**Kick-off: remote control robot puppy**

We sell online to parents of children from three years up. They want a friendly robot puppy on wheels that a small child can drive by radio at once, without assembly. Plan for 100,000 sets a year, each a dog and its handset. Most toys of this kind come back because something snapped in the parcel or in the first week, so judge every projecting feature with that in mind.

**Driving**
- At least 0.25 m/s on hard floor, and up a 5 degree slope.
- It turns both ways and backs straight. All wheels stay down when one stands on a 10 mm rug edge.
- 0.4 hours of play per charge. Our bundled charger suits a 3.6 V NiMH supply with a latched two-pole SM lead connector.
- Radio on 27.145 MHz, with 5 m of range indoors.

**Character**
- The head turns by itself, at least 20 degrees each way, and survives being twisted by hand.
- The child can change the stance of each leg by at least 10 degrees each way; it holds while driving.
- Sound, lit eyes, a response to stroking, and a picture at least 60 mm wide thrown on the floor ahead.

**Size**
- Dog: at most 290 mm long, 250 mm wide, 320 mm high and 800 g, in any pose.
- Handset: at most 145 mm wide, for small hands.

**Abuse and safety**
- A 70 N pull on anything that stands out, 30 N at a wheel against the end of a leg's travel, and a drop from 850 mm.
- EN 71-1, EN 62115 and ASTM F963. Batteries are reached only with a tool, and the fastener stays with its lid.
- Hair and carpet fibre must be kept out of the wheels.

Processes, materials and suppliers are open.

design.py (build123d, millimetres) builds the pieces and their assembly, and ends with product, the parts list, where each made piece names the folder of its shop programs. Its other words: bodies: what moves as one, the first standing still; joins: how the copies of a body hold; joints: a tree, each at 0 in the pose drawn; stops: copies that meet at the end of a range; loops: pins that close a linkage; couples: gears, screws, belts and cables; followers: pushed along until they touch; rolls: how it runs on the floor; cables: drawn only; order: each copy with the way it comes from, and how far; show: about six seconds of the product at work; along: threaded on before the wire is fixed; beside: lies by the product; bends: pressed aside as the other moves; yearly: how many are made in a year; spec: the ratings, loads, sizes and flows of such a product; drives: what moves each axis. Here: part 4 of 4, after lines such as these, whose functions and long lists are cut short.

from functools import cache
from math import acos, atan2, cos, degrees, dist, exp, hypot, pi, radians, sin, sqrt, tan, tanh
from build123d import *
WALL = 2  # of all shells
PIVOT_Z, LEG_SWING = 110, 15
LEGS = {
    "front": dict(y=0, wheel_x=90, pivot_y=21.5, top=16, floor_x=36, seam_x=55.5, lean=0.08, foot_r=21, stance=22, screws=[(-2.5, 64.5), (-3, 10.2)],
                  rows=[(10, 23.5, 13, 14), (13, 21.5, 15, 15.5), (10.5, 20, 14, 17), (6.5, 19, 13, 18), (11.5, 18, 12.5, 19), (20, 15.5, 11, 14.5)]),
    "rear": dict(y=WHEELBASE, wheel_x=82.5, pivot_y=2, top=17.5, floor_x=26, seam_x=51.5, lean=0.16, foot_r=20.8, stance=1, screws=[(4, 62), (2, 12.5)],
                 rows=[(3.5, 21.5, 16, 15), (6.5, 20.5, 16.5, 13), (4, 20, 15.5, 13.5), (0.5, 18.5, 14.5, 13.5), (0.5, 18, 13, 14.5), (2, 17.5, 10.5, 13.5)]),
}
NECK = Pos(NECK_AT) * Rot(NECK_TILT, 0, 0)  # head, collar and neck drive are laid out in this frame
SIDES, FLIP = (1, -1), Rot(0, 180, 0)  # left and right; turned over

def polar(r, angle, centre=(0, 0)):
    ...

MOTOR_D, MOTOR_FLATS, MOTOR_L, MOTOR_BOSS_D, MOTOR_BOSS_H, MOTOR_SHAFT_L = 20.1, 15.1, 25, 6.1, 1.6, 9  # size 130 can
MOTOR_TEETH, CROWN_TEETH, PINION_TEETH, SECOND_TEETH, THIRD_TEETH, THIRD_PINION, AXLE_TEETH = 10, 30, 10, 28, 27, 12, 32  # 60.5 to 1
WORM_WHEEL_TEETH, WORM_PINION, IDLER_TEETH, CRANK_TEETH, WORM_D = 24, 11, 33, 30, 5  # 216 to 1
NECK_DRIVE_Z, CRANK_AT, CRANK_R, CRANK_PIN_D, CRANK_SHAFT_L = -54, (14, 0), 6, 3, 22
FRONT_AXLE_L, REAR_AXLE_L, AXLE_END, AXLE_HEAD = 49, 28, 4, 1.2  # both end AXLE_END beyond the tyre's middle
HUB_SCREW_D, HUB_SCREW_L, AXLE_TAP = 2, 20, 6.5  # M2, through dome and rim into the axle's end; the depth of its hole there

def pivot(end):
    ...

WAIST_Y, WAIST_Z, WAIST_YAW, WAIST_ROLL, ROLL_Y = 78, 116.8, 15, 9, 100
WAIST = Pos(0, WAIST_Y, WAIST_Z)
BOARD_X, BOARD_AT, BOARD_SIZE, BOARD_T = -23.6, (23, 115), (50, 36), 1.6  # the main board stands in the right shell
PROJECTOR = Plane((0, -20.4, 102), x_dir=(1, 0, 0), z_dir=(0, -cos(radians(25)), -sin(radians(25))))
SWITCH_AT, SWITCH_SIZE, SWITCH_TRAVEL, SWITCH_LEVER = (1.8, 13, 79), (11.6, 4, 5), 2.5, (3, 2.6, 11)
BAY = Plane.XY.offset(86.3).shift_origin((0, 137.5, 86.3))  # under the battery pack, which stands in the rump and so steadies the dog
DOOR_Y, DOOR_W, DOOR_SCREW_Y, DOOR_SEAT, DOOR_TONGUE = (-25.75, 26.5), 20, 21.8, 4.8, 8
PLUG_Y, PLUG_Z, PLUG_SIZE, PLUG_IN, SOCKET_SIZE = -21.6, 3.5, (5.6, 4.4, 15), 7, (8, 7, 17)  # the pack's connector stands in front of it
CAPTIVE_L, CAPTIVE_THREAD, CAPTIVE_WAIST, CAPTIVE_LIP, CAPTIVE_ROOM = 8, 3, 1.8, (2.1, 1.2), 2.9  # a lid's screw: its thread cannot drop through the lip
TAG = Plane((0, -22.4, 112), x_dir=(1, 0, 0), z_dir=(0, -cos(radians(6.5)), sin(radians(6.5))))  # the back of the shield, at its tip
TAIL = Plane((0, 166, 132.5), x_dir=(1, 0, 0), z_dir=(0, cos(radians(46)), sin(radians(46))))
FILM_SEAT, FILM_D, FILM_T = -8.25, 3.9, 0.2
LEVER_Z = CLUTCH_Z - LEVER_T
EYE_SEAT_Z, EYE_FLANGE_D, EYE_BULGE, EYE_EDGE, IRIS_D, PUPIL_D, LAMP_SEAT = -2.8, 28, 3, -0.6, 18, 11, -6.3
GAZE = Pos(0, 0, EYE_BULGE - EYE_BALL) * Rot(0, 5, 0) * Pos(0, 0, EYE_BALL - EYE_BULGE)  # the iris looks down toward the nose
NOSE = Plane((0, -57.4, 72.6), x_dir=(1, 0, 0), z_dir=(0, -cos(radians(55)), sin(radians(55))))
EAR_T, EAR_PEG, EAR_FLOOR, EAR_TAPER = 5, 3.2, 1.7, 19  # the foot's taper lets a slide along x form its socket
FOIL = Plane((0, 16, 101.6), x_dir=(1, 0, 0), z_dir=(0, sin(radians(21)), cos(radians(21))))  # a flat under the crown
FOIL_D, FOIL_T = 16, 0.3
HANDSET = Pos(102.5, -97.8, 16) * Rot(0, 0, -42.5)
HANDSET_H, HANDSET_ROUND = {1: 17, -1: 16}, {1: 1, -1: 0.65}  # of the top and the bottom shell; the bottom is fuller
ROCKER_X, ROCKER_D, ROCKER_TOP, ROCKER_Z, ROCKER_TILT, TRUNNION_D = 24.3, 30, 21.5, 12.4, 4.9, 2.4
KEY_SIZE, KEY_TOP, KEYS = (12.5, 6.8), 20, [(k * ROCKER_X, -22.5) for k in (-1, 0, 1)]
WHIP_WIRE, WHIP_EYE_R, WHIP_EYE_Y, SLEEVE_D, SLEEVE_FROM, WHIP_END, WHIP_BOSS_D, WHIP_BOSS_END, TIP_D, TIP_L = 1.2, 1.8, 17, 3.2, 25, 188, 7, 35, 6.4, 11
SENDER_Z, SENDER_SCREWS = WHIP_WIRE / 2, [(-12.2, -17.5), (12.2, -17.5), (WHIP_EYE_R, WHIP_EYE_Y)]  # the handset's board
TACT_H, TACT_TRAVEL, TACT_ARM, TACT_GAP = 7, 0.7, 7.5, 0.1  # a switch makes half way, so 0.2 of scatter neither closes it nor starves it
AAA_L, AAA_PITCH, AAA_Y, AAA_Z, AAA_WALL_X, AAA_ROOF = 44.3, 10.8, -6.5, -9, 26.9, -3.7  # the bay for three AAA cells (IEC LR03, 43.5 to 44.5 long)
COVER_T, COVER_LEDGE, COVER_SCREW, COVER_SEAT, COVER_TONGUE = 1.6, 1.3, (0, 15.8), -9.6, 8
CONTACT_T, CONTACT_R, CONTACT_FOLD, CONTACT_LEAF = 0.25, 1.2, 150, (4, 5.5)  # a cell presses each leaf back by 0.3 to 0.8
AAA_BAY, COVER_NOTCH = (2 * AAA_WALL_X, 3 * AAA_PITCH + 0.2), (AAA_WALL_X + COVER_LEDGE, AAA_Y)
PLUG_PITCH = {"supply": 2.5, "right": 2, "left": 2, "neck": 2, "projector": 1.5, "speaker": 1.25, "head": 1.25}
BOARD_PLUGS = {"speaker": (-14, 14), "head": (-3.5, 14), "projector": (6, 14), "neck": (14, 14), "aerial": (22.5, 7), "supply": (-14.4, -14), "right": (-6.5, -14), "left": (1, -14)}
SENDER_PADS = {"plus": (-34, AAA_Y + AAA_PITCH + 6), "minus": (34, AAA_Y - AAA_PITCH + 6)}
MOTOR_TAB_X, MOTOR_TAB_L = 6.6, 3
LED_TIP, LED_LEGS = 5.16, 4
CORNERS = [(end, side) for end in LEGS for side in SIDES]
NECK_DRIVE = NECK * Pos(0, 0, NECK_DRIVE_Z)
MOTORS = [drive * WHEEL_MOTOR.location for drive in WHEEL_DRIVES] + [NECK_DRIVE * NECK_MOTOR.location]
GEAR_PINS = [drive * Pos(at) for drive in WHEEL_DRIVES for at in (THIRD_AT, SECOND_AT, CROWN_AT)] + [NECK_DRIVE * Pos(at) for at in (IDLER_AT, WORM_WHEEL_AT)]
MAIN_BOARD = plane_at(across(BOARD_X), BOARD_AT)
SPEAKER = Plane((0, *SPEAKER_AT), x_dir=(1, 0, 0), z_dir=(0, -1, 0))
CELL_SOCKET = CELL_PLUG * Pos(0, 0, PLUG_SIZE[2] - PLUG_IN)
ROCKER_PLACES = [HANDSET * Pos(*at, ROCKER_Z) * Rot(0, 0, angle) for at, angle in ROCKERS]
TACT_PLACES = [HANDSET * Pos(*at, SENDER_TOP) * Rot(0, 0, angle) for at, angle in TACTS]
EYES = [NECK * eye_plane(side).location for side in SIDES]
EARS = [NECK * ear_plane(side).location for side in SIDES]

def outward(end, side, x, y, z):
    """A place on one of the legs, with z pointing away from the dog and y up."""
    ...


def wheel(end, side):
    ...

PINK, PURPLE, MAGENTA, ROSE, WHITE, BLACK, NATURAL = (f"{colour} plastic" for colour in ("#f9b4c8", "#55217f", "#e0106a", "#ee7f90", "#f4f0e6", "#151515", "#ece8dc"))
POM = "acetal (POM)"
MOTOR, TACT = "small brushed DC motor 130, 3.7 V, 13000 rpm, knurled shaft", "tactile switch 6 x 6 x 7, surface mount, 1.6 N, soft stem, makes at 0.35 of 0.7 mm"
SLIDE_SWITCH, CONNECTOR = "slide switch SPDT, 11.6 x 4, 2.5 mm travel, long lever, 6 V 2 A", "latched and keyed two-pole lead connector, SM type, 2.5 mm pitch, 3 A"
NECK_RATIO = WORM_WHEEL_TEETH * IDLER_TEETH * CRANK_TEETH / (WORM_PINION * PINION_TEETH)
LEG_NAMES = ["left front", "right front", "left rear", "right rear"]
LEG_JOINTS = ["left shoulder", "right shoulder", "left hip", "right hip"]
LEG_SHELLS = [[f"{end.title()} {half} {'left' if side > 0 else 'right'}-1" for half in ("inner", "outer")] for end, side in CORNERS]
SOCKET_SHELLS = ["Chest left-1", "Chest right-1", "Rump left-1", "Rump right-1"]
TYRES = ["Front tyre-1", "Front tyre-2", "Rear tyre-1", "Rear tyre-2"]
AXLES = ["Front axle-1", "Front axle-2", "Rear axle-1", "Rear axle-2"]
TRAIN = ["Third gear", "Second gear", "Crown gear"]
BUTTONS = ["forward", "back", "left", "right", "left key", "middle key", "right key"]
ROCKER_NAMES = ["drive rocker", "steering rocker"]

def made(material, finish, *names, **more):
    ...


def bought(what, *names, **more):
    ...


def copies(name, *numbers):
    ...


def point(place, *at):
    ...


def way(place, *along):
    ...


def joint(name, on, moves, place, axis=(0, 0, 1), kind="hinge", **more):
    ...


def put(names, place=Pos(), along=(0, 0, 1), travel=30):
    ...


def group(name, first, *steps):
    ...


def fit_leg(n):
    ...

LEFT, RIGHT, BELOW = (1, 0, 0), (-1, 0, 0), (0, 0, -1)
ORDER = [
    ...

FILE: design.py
    group("skull", "Skull-1", *(step for n, place in enumerate(EARS, 1) for step in (put(f"Ear-{n}", place), put(copies("Ear screw", 3 * n - 2, 3 * n - 1, 3 * n), place, BELOW, 12))),
          put("Touch foil-1", NECK, (0, -1, -1), 40)),
    group("head", "Face shell-1", *(put(f"@eye {n}", place, BELOW, 15) for n, place in enumerate(EYES, 1)), put("Nose-1", NECK * NOSE.location),
          put("@mouth", NECK, (0, 1, 0), 70), put(copies("Jaw screw", 1, 2), NECK, (0, 1, 0)),
          put("Neck tube-1", NECK, (0, 1, 0)), put("@skull", NECK, (0, 1, 0)), put(copies("Head screw", 1, 2, 3, 4), NECK, (0, 1, 0), 60), put("Crown-1", NECK),
          *(put(piece, NECK, BELOW, 50) for piece in ("Collar-1", "Clutch spring-1", "Clutch plate-1", "Neck lever-1", "Lever washer-1", "Lever screw-1"))),
    group("waist", "Waist ball half-1", put("Waist leaf-1", along=RIGHT), put("Waist ball half-2", along=RIGHT),
          put("Ball screw-1", along=RIGHT, travel=40), put("Ball screw-2", along=LEFT, travel=40)),
    group("right rump", "Rump right-1", *fit_leg(4)),
    group("left rump", "Rump left-1", *fit_leg(3), put(["Tail-1", "Door nut-1"], along=RIGHT)),
    group("projector", "Projector tube-1", put("Chest window-1", PROJECTOR.location), put("Film slide-1", PROJECTOR.location, BELOW),
          put("Projector LED-1", PROJECTOR.location, BELOW)),
    group("left chest", "Chest left-1", *fit_leg(1), *(put(unit, along=RIGHT, travel=60) for unit in ("@neck drive", copies("Neck case screw", 1, 2)))),
    # All that has a short lead is laid in the shell that holds the board, and plugged in while that is open; the two leads of the left shell are long enough to follow.
    {"put": ["Chest right-1"]},
    *fit_leg(2),
    *(put(unit, along=LEFT, travel=60) for unit in ("Main board-1", copies("Board screw", 1, 2, 3, 4), "Speaker-1", "@projector", ["Power switch-1", "Power switch lever-1"],
                                                    "@head", "Tag-1", "@waist", "@left chest")),
    put(copies("Chest screw", 1, 2, 3, 4), along=RIGHT, travel=60),
    put("Waist ring-1", along=(0, 1, 0), travel=40),
    put("@left rump", along=LEFT, travel=50),
    put("@right rump", along=RIGHT, travel=50),
    put(copies("Rump screw", 1, 2, 3), along=RIGHT, travel=45),
    put(["Cell socket-1", "Cell plug-1"], along=BELOW, travel=40),
    put("Battery pack-1", along=BELOW, travel=60),
    {**put("Cell door-1", along=(0, 1, -1)), "turn": {"at": point(BAY.location, 0, DOOR_Y[0], -1.7), "axis": [1, 0, 0], "angle": -20}},
    put("Door screw-1", along=BELOW),
    group("handset board", "Handset board-1", *(put([f"Tactile switch-{n}", f"Tactile button-{n}"]) for n in range(1, 8))),
    group("whip", "Whip wire-1", put("Whip sleeve-1", HANDSET, (0, 1, 0), WHIP_END), put("Whip tip-1", HANDSET, (0, 1, 0))),
    group("handset bottom", "Handset bottom-1", put(copies("End contact", 1, 2) + copies("Bridge contact", 1, 2), along=BELOW), put("Cover nut-1")),

    group("handset", "Handset top-1", put("Fascia-1"),
          *(put(unit, along=BELOW) for unit in (copies("Rocker", 1, 2) + copies("Key", 1, 2, 3), "@handset board", copies("Handset board screw", 1, 2), "@whip",
                                                "Whip screw-1", "@handset bottom", copies("Handset screw", 1, 2, 3, 4), copies("AAA cell", 1, 2, 3))),
          {**put("Cell cover-1", HANDSET, (0, 1, -1)), "turn": {"at": point(HANDSET, 0, AAA_Y - AAA_BAY[1] / 2 - COVER_LEDGE, WALL - HANDSET_H[-1]),
              "axis": way(HANDSET, 1, 0, 0), "angle": -20}}, put("Cover screw-1", along=BELOW)),
    put("@handset"),
]

RED, BLUE, YELLOW, DARK = "red plastic", "blue plastic", "yellow plastic", "black plastic"
POWER_WIRE, SIGNAL_WIRE = 1, 0.7  # 26 and 30 AWG


def on(body, place, *spots):
    return [(body, Vector(point(place, *at))) for at in spots]


def lead(d, colour, stations):
    spots = [at for _, at in stations]
    heading = lambda k: ((spots[min(k + 1, len(spots) - 1)] - spots[k]) * (1 / ((spots[min(k + 1, len(spots) - 1)] - spots[k]).length or 1))
                         + (spots[k] - spots[max(k - 1, 0)]) * (1 / ((spots[k] - spots[max(k - 1, 0)]).length or 1))).normalized()
    return {"d": d, "finish": colour, "through": [[body, [round(v, 2) for v in at], [round(v, 3) for v in heading(k)]] for k, (body, at) in enumerate(stations)]}


def from_plug(name, pin):
    """The start of a wire at a plug of the main board; pins are counted from the plug's middle."""
    (u, v), pitch = BOARD_PLUGS[name], PLUG_PITCH.get(name, 0)
    return on("chest", MAIN_BOARD.location, (u + pin * pitch, v, BOARD_T), (u + pin * pitch, v, BOARD_T + 3))


def beside(offset, *spots):
    return on("chest", Pos(offset), *spots)


def wheel_lead(n, s):
    """Through the window in the peg. The left one lies in a loop in the belly, so that it can be plugged in before its shell is closed."""
    side, leg = SIDES[n], f"{LEG_NAMES[n]} leg"
    loop = [(-15, 26, 98), (-14, 33, 91), (-7, 40, 86.5), (3, 41, 86), (13, 38, 87.5), (17, 28, 89), (21, 20, 92), (24.8, 19, 98), (25.2, 20.5, 105.5)]
    round_board = [(-15.5, 14.5, 99.5), (-16.5, 12, 94.5), (-23, 11.5, 93), (-26.3, 13.5, 97), (-25.6, 18.5, 102), (-25.2, 21, 106.5)]
    return (from_plug("left" if side > 0 else "right", s / 2) + beside((0, s * 0.55, 0), *(loop if side > 0 else round_board))
            + on(leg, Pos(0, pivot("front")[0] + s * 0.55, PIVOT_Z), (side * 28.5, 0, 0), (side * 34.5, 0, 0), (side * 39.5, -4, -1), (side * 43, -6.5, -6))
            + on(leg, MOTORS[n], (s * 3.5 + 3, side * -4, -MOTOR_L - 7.5), (s * MOTOR_TAB_X, 0, -MOTOR_L - 2.5)))


def supply_lead(s):
    """From the pack's socket, over a loop that lets it come out of the bay, and through the waist."""
    top = SOCKET_SIZE[2]
    return (on("rump", CELL_SOCKET * Pos(s * 1.25, 0, 0), (0, 0, top), (0, 0, top + 8), (0, -3.5, top + 13), (0, -7, top + 9), (0, -8.5, top + 3))
            + on("waist", WAIST * Pos(s * 0.6, 0, 0), (0.6, 25, -1.5), (1.5, 19, -1.5), (3.4, 12, -2), (4, -10, -7))
            + beside((s * 0.6, 0, 0), (5, 59, 103.5), (6, 49, 98), (5, 31, 94.5)))


def head_lead(k, end):
    """One of five wires that go in at the neck tube's window and up its bore."""
    u, v = polar(0.9, 72 * k)
    return (from_plug("head", k - 2) + on("chest", NECK * Pos(u, v, 0), (-14.5, -5.5, -32), (-14, -15, -27.5), (-10.5, -18, -20)) + on("chest", NECK * Pos(u, 0, v), (-3.5, -16.5, -16.6))
            + on("head", NECK * Pos(u, 0, v), (0, -10, -16.4), (0, -5, -16)) + on("head", NECK * Pos(u, v, 0), (0, 0, -10), (0, 0, 10), (0, 2, 40)) + end)


# Rail 3.6 V, 1.5 A: NiMH pack, latched plug, slide switch, resettable fuse on the main board. The switch cuts all drives.
# Wheel motors: a DRV8833 that holds each to 0.51 A and shuts down when hot, by wire pairs through the shoulder pegs. They coast at rest and before they reverse.
# Neck motor: a MOSFET with a diode; its clutch slips before it stalls. Speaker: the bridge output of the voice chip. Each has its own pair.
# Eye and projector lamps: pins of the controller, through resistors. Touch foil and aerial: inputs of the controller and the receiver.
# The programs of the two controllers, with their radio code, the voice chip's sounds and the pack's USB charger are not part of this design
# Rail 4.5 V, 30 mA, in the handset: three AAA cells, from the two end contacts to the board, by leads that loop through the grips.
CABLES = [
    *(lead(POWER_WIRE, colour, on("rump", BAY.location * Pos(s * 1.25, 0, 0), (0, -12.5, 0), (0, -14.5, -2.2), (0, -18.5, -1.6), (0, PLUG_Y + 0.3, 1), (0, PLUG_Y, PLUG_Z)))
      for s, colour in ((1, RED), (-1, DARK))),
    lead(POWER_WIRE, RED, supply_lead(1) + on("chest", Pos(), (3.5, 19, 92.5), (SWITCH_AT[0], SWITCH_AT[1], 87))),
    lead(POWER_WIRE, RED, from_plug("supply", -0.5) + on("chest", Pos(), (-13, 6.5, 97), (-4, 6, 92.5), (3.5, 8.5, 89.5), (SWITCH_AT[0] + 2.5, SWITCH_AT[1], 87))),
    lead(POWER_WIRE, DARK, supply_lead(-1) + on("chest", Pos(), (-3, 20, 94), (-12, 13, 97.5)) + from_plug("supply", 0.5)[::-1]),
    *(lead(POWER_WIRE, colour, wheel_lead(n, s)) for n in (0, 1) for s, colour in ((-1, RED), (1, DARK))),
    *(lead(POWER_WIRE, colour, from_plug("neck", s) + beside((s * 0.6, 0, 0), (-16, 42, 128), (-16, 46, 118), (-16, 44, 105), (-11, 44, 98), (-6, 51, 98.5),
                                                                       (-7, 58, 104), (-9, 61, 113))  # a loop, like the left wheel's
           + on("chest", MOTORS[2], (3.5 - s * 5.5, 2, -MOTOR_L - 7), (-s * MOTOR_TAB_X, 0, -MOTOR_L - 2.5))) for s, colour in ((-1, RED), (1, DARK))),
    *(lead(SIGNAL_WIRE, YELLOW, from_plug("speaker", s / 2) + beside((0, 0, s * 0.4), (-15, 8, 125.5), (-10, 5, 121))
           + on("chest", SPEAKER.location, (s * 1.3 - 1, -8.9, -7.5), (s * 1.3, -8.9, -3.9))) for s in (-1, 1)),
    *(lead(SIGNAL_WIRE, colour, from_plug("projector", s / 2) + beside((0, 0, s * 0.4), (-14.5, 24, 123), (-12.5, 12, 117), (-5 + s, 3, 113))
           + on("chest", PROJECTOR.location, (s * 1.25, 0, FILM_SEAT - FILM_T - LED_TIP - LED_LEGS))) for s, colour in ((-1, RED), (1, DARK))),
    *(lead(SIGNAL_WIRE, colour, head_lead(2 * n + k, on("head", EYES[n] * GAZE, (s * 1.25, 0, LAMP_SEAT - 14), (s * 1.25, 0, LAMP_SEAT - 1 - LED_LEGS)))) for n in (0, 1)
      for k, (s, colour) in enumerate(((-1, RED), (1, DARK)))),
    lead(SIGNAL_WIRE, BLUE, head_lead(4, on("head", NECK * FOIL.location, (0, 0, -15), (0, 0, -FOIL_T)))),
    # The aerial: its far end is free, and ribs pinch it on both sides of the waist.
    lead(SIGNAL_WIRE, YELLOW, from_plug("aerial", 0)
         + on("chest", Pos(), (-14, 42, 132), (-4.5, 37, 140.5), (0, 39.5, 143.5), (0, 42, 143.5), (0, 44.5, 143.5), (-3.5, 48.5, 141.2), (-5, 53, 140.2), (-5, 57, 132))
         + on("waist", WAIST, (-4, -10, 4), (-3, 12, 1), (-2.5, 22, 1.5))
         + on("rump", Pos(), (-3.5, 106.5, 120), (-4.5, 111, 128), (-2.5, 118.5, 134.3), (0, 122, 135.5), (0, 126, 135.5), (0, 146, 135.5), (0, 150, 135.5), (-2, 152.5, 135.5),
              (-7.5, 155, 134.5), (-9.5, 158, 129), (-5, 157, 119), (0, 157.5, 113), (0, 160, 112), (0, 162.1, 112))),
    *(lead(SIGNAL_WIRE, colour, on("chest", HANDSET, (s * (AAA_WALL_X - CONTACT_T), AAA_Y - s * AAA_PITCH, -1.4), (s * 31, AAA_Y - s * AAA_PITCH - 0.5, -1.4), *loop,
                                   (x, y, SENDER_Z)))
      for s, colour, (x, y), loop in ((-1, RED, SENDER_PADS["plus"], [(-40, -4, -4), (-48, -18, -4), (-54, -14, -3), (-47, 3, -3), (-38, 10, -3)]),
                                      (1, DARK, SENDER_PADS["minus"], [(43, -19, -4), (52, -12, -4), (47, 3, -3), (40, 4, -3), (36, -8, -3)]))),
]

product = {
    "name": "Radio-controlled toy robot puppy with handset",
    "yearly": 100000,
    "pieces": {
        **made("ABS", PINK, "Chest left", "Chest right", "Rump left", "Rump right", "Waist ring", "Cell door", "Tag", "Face shell", "Skull", "Jaw", "Handset top",
               "Cell cover"),
        **made("ABS", PINK, "Handset bottom", set=True),
        **made("ABS", PINK, *(shell[:-2] for leg in LEG_SHELLS for shell in leg)),
        **made("ABS", PURPLE, "Collar", "Waist ball half", "Crown", "Ear"),
        **made("ABS", MAGENTA, "Tongue", "Rocker", "Key"),
        **made("ABS", WHITE, "Rim", "Hub dome", "Eye"),
        **made(POM, WHITE, "Wheel case base", "Wheel case lid", "Neck case base", "Neck case lid"),  # steel pins and shafts run in them
        **made("ABS", BLACK, "Nose", "Glare cap", "Projector tube"),
        **made("ABS", "#8fbbdc plastic", "Fascia"),
        **made("acrylic", "#1c6fc4 plastic", "Eye lens"),
        **made("acrylic", "clear", "Chest window"),
        **made("TPE", ROSE, "Front tyre"),  # 55 Shore A, to grip
        **made(POM, ROSE, "Rear tyre"),  # hard, to slide in a turn
        **made("TPE", PINK, "Tail"),
        **made("PVC", WHITE, "Whip sleeve"),
        **made("PVC", "#e02818 plastic", "Whip tip"),
        **made(POM, NATURAL, "Motor pinion", *TRAIN, "Axle gear", "Worm", "Worm wheel", "Idler gear", "Crank gear", "Crank", "Neck lever", "Clutch plate"),
        **made(POM, PINK, "Neck tube"),
        **made(POM, NATURAL, "Detent ring", flexible=True),  # only its bows bend; its ribbed plate is stiff
        **made("cold-heading steel C10C", "nickel", "Crank shaft"),
        **made("cold-heading steel C10C", "nickel", "Front axle",
               threads=[{"male": False, "d": HUB_SCREW_D, "pitch": 0.4, "from": [0, 0, FRONT_AXLE_L], "to": [0, 0, FRONT_AXLE_L - AXLE_TAP + 0.8]}]),
        **made("cold-heading steel C10C", "nickel", "Rear axle",
               threads=[{"male": False, "d": HUB_SCREW_D, "pitch": 0.4, "from": [0, 0, REAR_AXLE_L], "to": [0, 0, REAR_AXLE_L - AXLE_TAP + 0.8]}]),
        **made("spring steel", "steel", "Clutch spring"),
        **made("stainless steel 304", "steel", "Whip wire"),
        **made("spring steel", "nickel", "End contact", "Bridge contact", "Waist leaf", flexible=True),
        **made("copper", "copper", "Touch foil"),
        **made("PET", "clear", "Film slide"),
        **made("FR4", "green", "Main board", "Handset board"),
        **bought("TAPPING 2.6x8", "Chest screw", "Rump screw", "Ball screw", "Leg screw", "Head screw", "Neck case screw", "Lever screw", "Handset screw"),
        **bought("TAPPING 2.6x20", "Pivot screw"),
        **bought("TAPPING 2.2x6.5", "Board screw", "Case screw", "Ear screw", "Jaw screw", "Handset board screw"),
        **bought("TAPPING 2.2x8", "Whip screw"),
        **bought("pan head screw M2 x 20, cross recess, with locking patch", "Hub screw", material="steel", finish="nickel", grams=0.5,
                 threads=[{"male": True, "d": HUB_SCREW_D, "pitch": 0.4, "from": [0, 0, -1], "to": [0, 0, -HUB_SCREW_L]}]),
        **bought("captive pan head screw M2.5 x 8, cross recess, waisted shank, 3 mm of thread", "Door screw", "Cover screw", material="steel", finish="nickel", grams=0.5,
                 threads=[{"male": True, "d": 2.5, "pitch": 0.45, "from": [0, 0, CAPTIVE_THREAD - CAPTIVE_L], "to": [0, 0, -CAPTIVE_L]}]),
        **bought("ISO4032 M2.5", "Door nut", "Cover nut"),
        **bought("large washer ISO7093 M3, 9 x 0.8", "Lever washer", material="steel", finish="zinc steel", grams=0.35),
        **bought("parallel pin ISO2338 2 x 18, length +-0.1", "Gear pin", material="steel", finish="steel", grams=0.44),  # it runs between two blind bores
        **bought("CELL AAA", "AAA cell"),
        **bought("LED 3", "Eye LED", "Projector LED", finish="clear"),
        **bought(MOTOR, "Motor", material="steel", finish="zinc steel", grams=16.6),
        **bought(MOTOR, "Motor shaft", material="steel", finish="steel", grams=0.27),
        **bought("ceramic disc capacitor 100 nF 50 V", "Suppression capacitor", material="ceramic", finish="#c98a3c plastic", grams=0.1),
        **bought("toy speaker, 28 mm, 8 ohm, 0.5 W", "Speaker", material="zinc steel", finish="zinc steel", grams=5.5),
        **bought("NiMH battery pack, 3 x AAA, 3.6 V, 0.6 Ah, sleeved, with resettable fuse and lead", "Battery pack", material="cells in steel cans", finish="#2f8f4e plastic",
                 grams=36),
        **bought(CONNECTOR, "Cell socket", material="PA6", finish=BLACK, grams=0.7),
        **bought(CONNECTOR, "Cell plug", material="PA6", finish=BLACK, grams=0.4),
        **bought(SLIDE_SWITCH, "Power switch", material="zinc steel", finish="zinc steel", grams=0.5),
        **bought(SLIDE_SWITCH, "Power switch lever", material=POM, finish=BLACK, grams=0.1),
        **bought(TACT, "Tactile switch", material="PA6", finish=BLACK, grams=0.25),
        **bought(TACT, "Tactile button", material=POM, finish="grey plastic", grams=0.06),
    },
    "bodies": {
        "chest": ["Chest left-1"],
        "switch lever": ["Power switch lever-1"],
        "waist": ["Waist ball half-1", "Waist ball half-2", "Ball screw-1", "Ball screw-2", "Waist leaf-1", "Waist ring-1"],
        "rump": ["Rump left-1", "Rump right-1", "Tail-1", *copies("Rump screw", 1, 2, 3),
                 "Battery pack-1", "Cell socket-1", "Cell plug-1", "Cell door-1", "Door nut-1", "Door screw-1"],
        **{f"{leg} leg": [*LEG_SHELLS[n - 1], *copies("Leg screw", 2 * n - 1, 2 * n), f"Detent ring-{n}", *copies("Pivot screw", 2 * n - 1, 2 * n)]
           + ([f"{piece}-{n}" for piece in ("Wheel case base", "Wheel case lid", "Motor", "Suppression capacitor")]
              + copies("Case screw", 2 * n - 1, 2 * n) if n < 3 else []) for n, leg in enumerate(LEG_NAMES, 1)},
        **{f"{leg} wheel": [TYRES[n - 1], AXLES[n - 1], f"Rim-{n}", f"Hub dome-{n}", f"Hub screw-{n}"] + ([f"Axle gear-{n}"] if n < 3 else [])
           for n, leg in enumerate(LEG_NAMES, 1)},
        **{f"{leg} {gear.lower()}": [f"{gear}-{n}", f"Gear pin-{3 * n - 2 + k}"] for n, leg in enumerate(LEG_NAMES[:2], 1) for k, gear in enumerate(TRAIN)},
        **{f"{leg} rotor": [f"Motor shaft-{n}", f"Motor pinion-{n}"] for n, leg in enumerate(LEG_NAMES[:2], 1)},
        "neck rotor": ["Motor shaft-3", "Worm-1"],
        "worm wheel": ["Worm wheel-1", "Gear pin-8"],
        "idler": ["Idler gear-1", "Gear pin-7"],
        "crank": ["Crank gear-1", "Crank shaft-1", "Crank-1"],
        # The lever turns with the head only until its clutch slips, at 60 mN m; a hand can then turn the head to 35 degrees each way
        "head": [f"{piece}-1" for piece in ("Face shell", "Skull", "Crown", "Touch foil", "Nose", "Jaw", "Tongue", "Neck tube", "Clutch spring", "Clutch plate",
                                            "Neck lever", "Lever washer", "Lever screw")]
        + [f"{piece}-{n}" for piece in ("Ear", "Eye", "Eye lens", "Glare cap", "Eye LED", "Jaw screw") for n in (1, 2)]
        + copies("Head screw", 1, 2, 3, 4) + copies("Ear screw", *range(1, 7)),
        **{rocker: [f"Rocker-{n}"] for n, rocker in enumerate(ROCKER_NAMES, 1)},
        **{key: [f"Key-{n}"] for n, key in enumerate(BUTTONS[4:], 1)},
        **{f"{button} button": [f"Tactile button-{n}"] for n, button in enumerate(BUTTONS, 1)},
    },
    "joins": [
        *([f"Rim-{n}", piece, "press"] for n in (1, 2, 3, 4) for piece in (TYRES[n - 1], AXLES[n - 1])),  # axles are knurled; front tyres are stretched on, rear ones pushed on, and the domes clamp them all
        *([f"{a}-{n}", f"{b}-{n}", how] for n in (1, 2) for a, b, how in (("Axle gear", "Front axle", "press"), ("Motor pinion", "Motor shaft", "press"),
            ("Eye lens", "Eye", "glue"), ("Glare cap", "Eye lens", "glue"), ("Eye LED", "Eye lens", "glue"))),
        *([f"{gear}-{n}", f"Gear pin-{3 * n - 2 + k}", "press"] for n in (1, 2)
          for k, gear in enumerate(TRAIN)),  # no torque passes here; a gear that works loose stays in mesh
        *([a, b, "press"] for a, b in (("Worm-1", "Motor shaft-3"), ("Worm wheel-1", "Gear pin-8"), ("Idler gear-1", "Gear pin-7"), ("Crank gear-1", "Crank shaft-1"),
                                       ("Crank-1", "Crank shaft-1"))),
        ["Handset bottom-1", "Cover nut-1", "stake"],
        *([piece, "Face shell-1", "glue"] for piece in ("Eye-1", "Eye-2", "Nose-1", "Crown-1")),
        *([a, b, "glue"] for a, b in (("Tongue-1", "Jaw-1"), ("Touch foil-1", "Skull-1"), ("Fascia-1", "Handset top-1"), ("Whip sleeve-1", "Whip wire-1"),
                                      ("Whip tip-1", "Whip sleeve-1"), ("Projector LED-1", "Projector tube-1"))),
        *([f"{kind} contact-{n}", "Handset bottom-1", "glue"] for kind in ("End", "Bridge") for n in (1, 2)),  # or they would drop out with the cells
        *([f"Suppression capacitor-{n}", f"Motor-{n}", "solder"] for n in (1, 2, 3)),
        *([f"Tactile switch-{n}", "Handset board-1", "solder"] for n in range(1, 8)),
    ],
    "joints": [
        joint("power", "chest", "switch lever", Pos(SWITCH_AT), (1, 0, 0), "slide", range=[-SWITCH_TRAVEL, 0], holds_by=["Power switch-1", "Power switch lever-1"]),
        joint("waist yaw", "chest", "waist", WAIST, range=[-WAIST_YAW, WAIST_YAW], holds_by="load"),  # the floor swings it, and the leaf brings it back
        joint("waist roll", "waist", "rump", Pos(0, ROLL_Y, WAIST_Z), (0, 1, 0), range=[-WAIST_ROLL, WAIST_ROLL], holds_by="load", lifted=True),
        *(joint(LEG_JOINTS[k], "chest" if k < 2 else "rump", f"{LEG_NAMES[k]} leg", outward(end, side, LEGS[end]["floor_x"], *pivot(end)), (0, 0, side),
                range=[-LEG_SWING, LEG_SWING], holds_by=[f"Detent ring-{k + 1}", SOCKET_SHELLS[k]], lifted=True) for k, (end, side) in enumerate(CORNERS)),
        *(joint(f"{leg} wheel", f"{leg} leg", f"{leg} wheel", wheel(end, side), (0, 0, side)) for leg, (end, side) in zip(LEG_NAMES, CORNERS)),
        *(joint(f"{leg} {gear.lower()}", f"{leg} leg", f"{leg} {gear.lower()}", GEAR_PINS[3 * n + k]) for n, leg in enumerate(LEG_NAMES[:2])
          for k, gear in enumerate(TRAIN)),
        *(joint(f"{leg} rotor", f"{leg} leg", f"{leg} rotor", place) for leg, place in zip(LEG_NAMES[:2], MOTORS)),
        joint("neck rotor", "chest", "neck rotor", MOTORS[2]),
        joint("worm wheel", "chest", "worm wheel", GEAR_PINS[7]),
        joint("idler", "chest", "idler", GEAR_PINS[6]),
        joint("neck crank", "chest", "crank", NECK_DRIVE * Pos(CRANK_AT)),
        joint("neck", "chest", "head", NECK),
        *(joint(rocker, "chest", rocker, place, (1, 0, 0), range=[-ROCKER_TILT, ROCKER_TILT], holds_by="hand") for rocker, place in zip(ROCKER_NAMES, ROCKER_PLACES)),
        *(joint(key, "chest", key, HANDSET * Pos(*at, KEY_TOP), BELOW, "slide", range=[0, TACT_TRAVEL + TACT_GAP], holds_by="hand")
          for key, at in zip(BUTTONS[4:], KEYS)),
        *(joint(f"{button} button", "chest", f"{button} button", place * Pos(0, 0, TACT_H), BELOW, "slide", range=[0, TACT_TRAVEL])
          for button, place in zip(BUTTONS, TACT_PLACES)),
    ],
    "stops": [
        *({"joint": LEG_JOINTS[k], "at": s * LEG_SWING, "between": [LEG_SHELLS[k][0], SOCKET_SHELLS[k]]} for k in range(4) for s in SIDES),
        *({"joint": "waist yaw", "at": s * WAIST_YAW, "between": [f"Waist ball half-{n}", SOCKET_SHELLS[n - 1]]} for n, s in enumerate(SIDES, 1)),
        *({"joint": rocker, "at": s * ROCKER_TILT, "between": [f"Rocker-{n}", "Handset board-1"]} for n, rocker in enumerate(ROCKER_NAMES, 1) for s in SIDES),
        *({"joint": key, "at": at, "between": [f"Key-{n}", other]} for n, key in enumerate(BUTTONS[4:], 1)
          for at, other in ((0, "Handset top-1"), (TACT_TRAVEL + TACT_GAP, "Handset board-1"))),
    ],
    "loops": [{"between": ["head", "crank"], "type": "slot", "at": point(NECK, CRANK_AT[0] + CRANK_R, 0, LEVER_Z), "axis": way(NECK, 0, 0, 1), "along": [1, 0, 0]}],
    "couples": [  # the wheel trains are listed from the wheel back to the motor, which in truth drives them
        *({"follows": f"{leg} {follows}", "drive": f"{leg} {drive}", "ratio": ratio, "between": [f"{a}-{n}", f"{b}-{n}"]} for n, leg in enumerate(LEG_NAMES[:2], 1)
          for follows, drive, ratio, a, b in (
            ("third gear", "wheel", -AXLE_TEETH / THIRD_PINION, "Third gear", "Axle gear"),
            ("second gear", "third gear", -THIRD_TEETH / PINION_TEETH, "Second gear", "Third gear"),
            ("crown gear", "second gear", -SECOND_TEETH / PINION_TEETH, "Crown gear", "Second gear"),
            ("rotor", "crown gear", -CROWN_TEETH / MOTOR_TEETH, "Motor pinion", "Crown gear"))),
        {"follows": "worm wheel", "drive": "neck rotor", "ratio": -1 / WORM_WHEEL_TEETH, "between": ["Worm wheel-1", "Worm-1"]},
        {"follows": "idler", "drive": "worm wheel", "ratio": -WORM_PINION / IDLER_TEETH, "between": ["Idler gear-1", "Worm wheel-1"]},
        {"follows": "neck crank", "drive": "idler", "ratio": -PINION_TEETH / CRANK_TEETH, "between": ["Crank gear-1", "Idler gear-1"]},
    ],
    "followers": [{"joint": f"{button} button", "between": [f"Tactile button-{n}", presser], "toward": -1}
                  for n, (button, presser) in enumerate(zip(BUTTONS, copies("Rocker", 1, 1, 2, 2) + copies("Key", 1, 2, 3)), 1)],
    "bends": [[f"Detent ring-{n}", shell] for n, shell in enumerate(SOCKET_SHELLS, 1)] + [["Waist leaf-1", shell] for shell in SOCKET_SHELLS[:2]],
    "rolls": {"along": [0, -1, 0], "wheels": [[f"{leg} wheel", tyre] for leg, tyre in zip(LEG_NAMES, TYRES)]},
    "drives": [
        *({"joint": f"{leg} wheel", "by": [f"Motor-{n}", f"Motor shaft-{n}"], "rated": 0.03, "peak": 0.038, "speed": 750}
          for n, leg in enumerate(LEG_NAMES[:2], 1)),  # 0.8 mN m at the motor, and 0.97 at the driver's limit; 65% left
        {"joint": "neck rotor", "by": ["Motor-3", "Motor shaft-3"], "rated": 0.0006, "peak": 0.0019,
         "speed": 210 * NECK_RATIO},  # 43 mN m and 35 rpm at the crank, with a third left
    ],
    "beside": ["Handset top-1", "Handset bottom-1"],
    "cables": CABLES,
    "order": ORDER,
    "show": [
        {"light": True, "seconds": 0.5},
        {"move": {"drive rocker": -ROCKER_TILT}, "seconds": 0.3},
        {"move": {"roll": 150, "neck rotor": 360 * NECK_RATIO}, "seconds": 2, "steady": True},
        {"move": {"drive rocker": 0, "steering rocker": ROCKER_TILT, "waist yaw": 10, "neck rotor": 480 * NECK_RATIO}, "seconds": 0.8},
        {"move": {"drive rocker": ROCKER_TILT, "steering rocker": 0, "waist yaw": 0}, "seconds": 0.5},
        {"move": {"roll": 0, "neck rotor": 720 * NECK_RATIO}, "seconds": 2, "steady": True},
    ],
    "spec": {
        "grams": 700,
        "volts": 3.6, "run_hours": 0.4, "use": "toy", "drop_mm": 850,
        "loads": [  # a child's short pull on what stands out, and 30 N at a wheel against the stops; none of them is a lasting load
            *({"on": piece, "newtons": 70, "way": way(place, *along)} for piece, place, along in (
                ("Ear-1", EARS[0], (0, 1, 0)), ("Tag-1", TAG.location, (0, 0, 1)), ("Nose-1", NECK * NOSE.location, (0, 0, 1)), ("Tail-1", TAIL.location, (0, 0, 1)),
                ("Hub dome-1", Pos(), (1, 0, 0)), ("Neck tube-1", NECK, (0, 0, 1)))),
            {"on": "Ear-1", "newtons": 70, "way": way(EARS[0], 0, 0, 1), "at": point(EARS[0], 0, 30, EAR_T / 2)},
            *({"joint": name, "newton_metres": torque} for name, torque in (("left shoulder", 2.7), ("left hip", 2.6), ("waist yaw", 1.9))),
        ],
    },
}
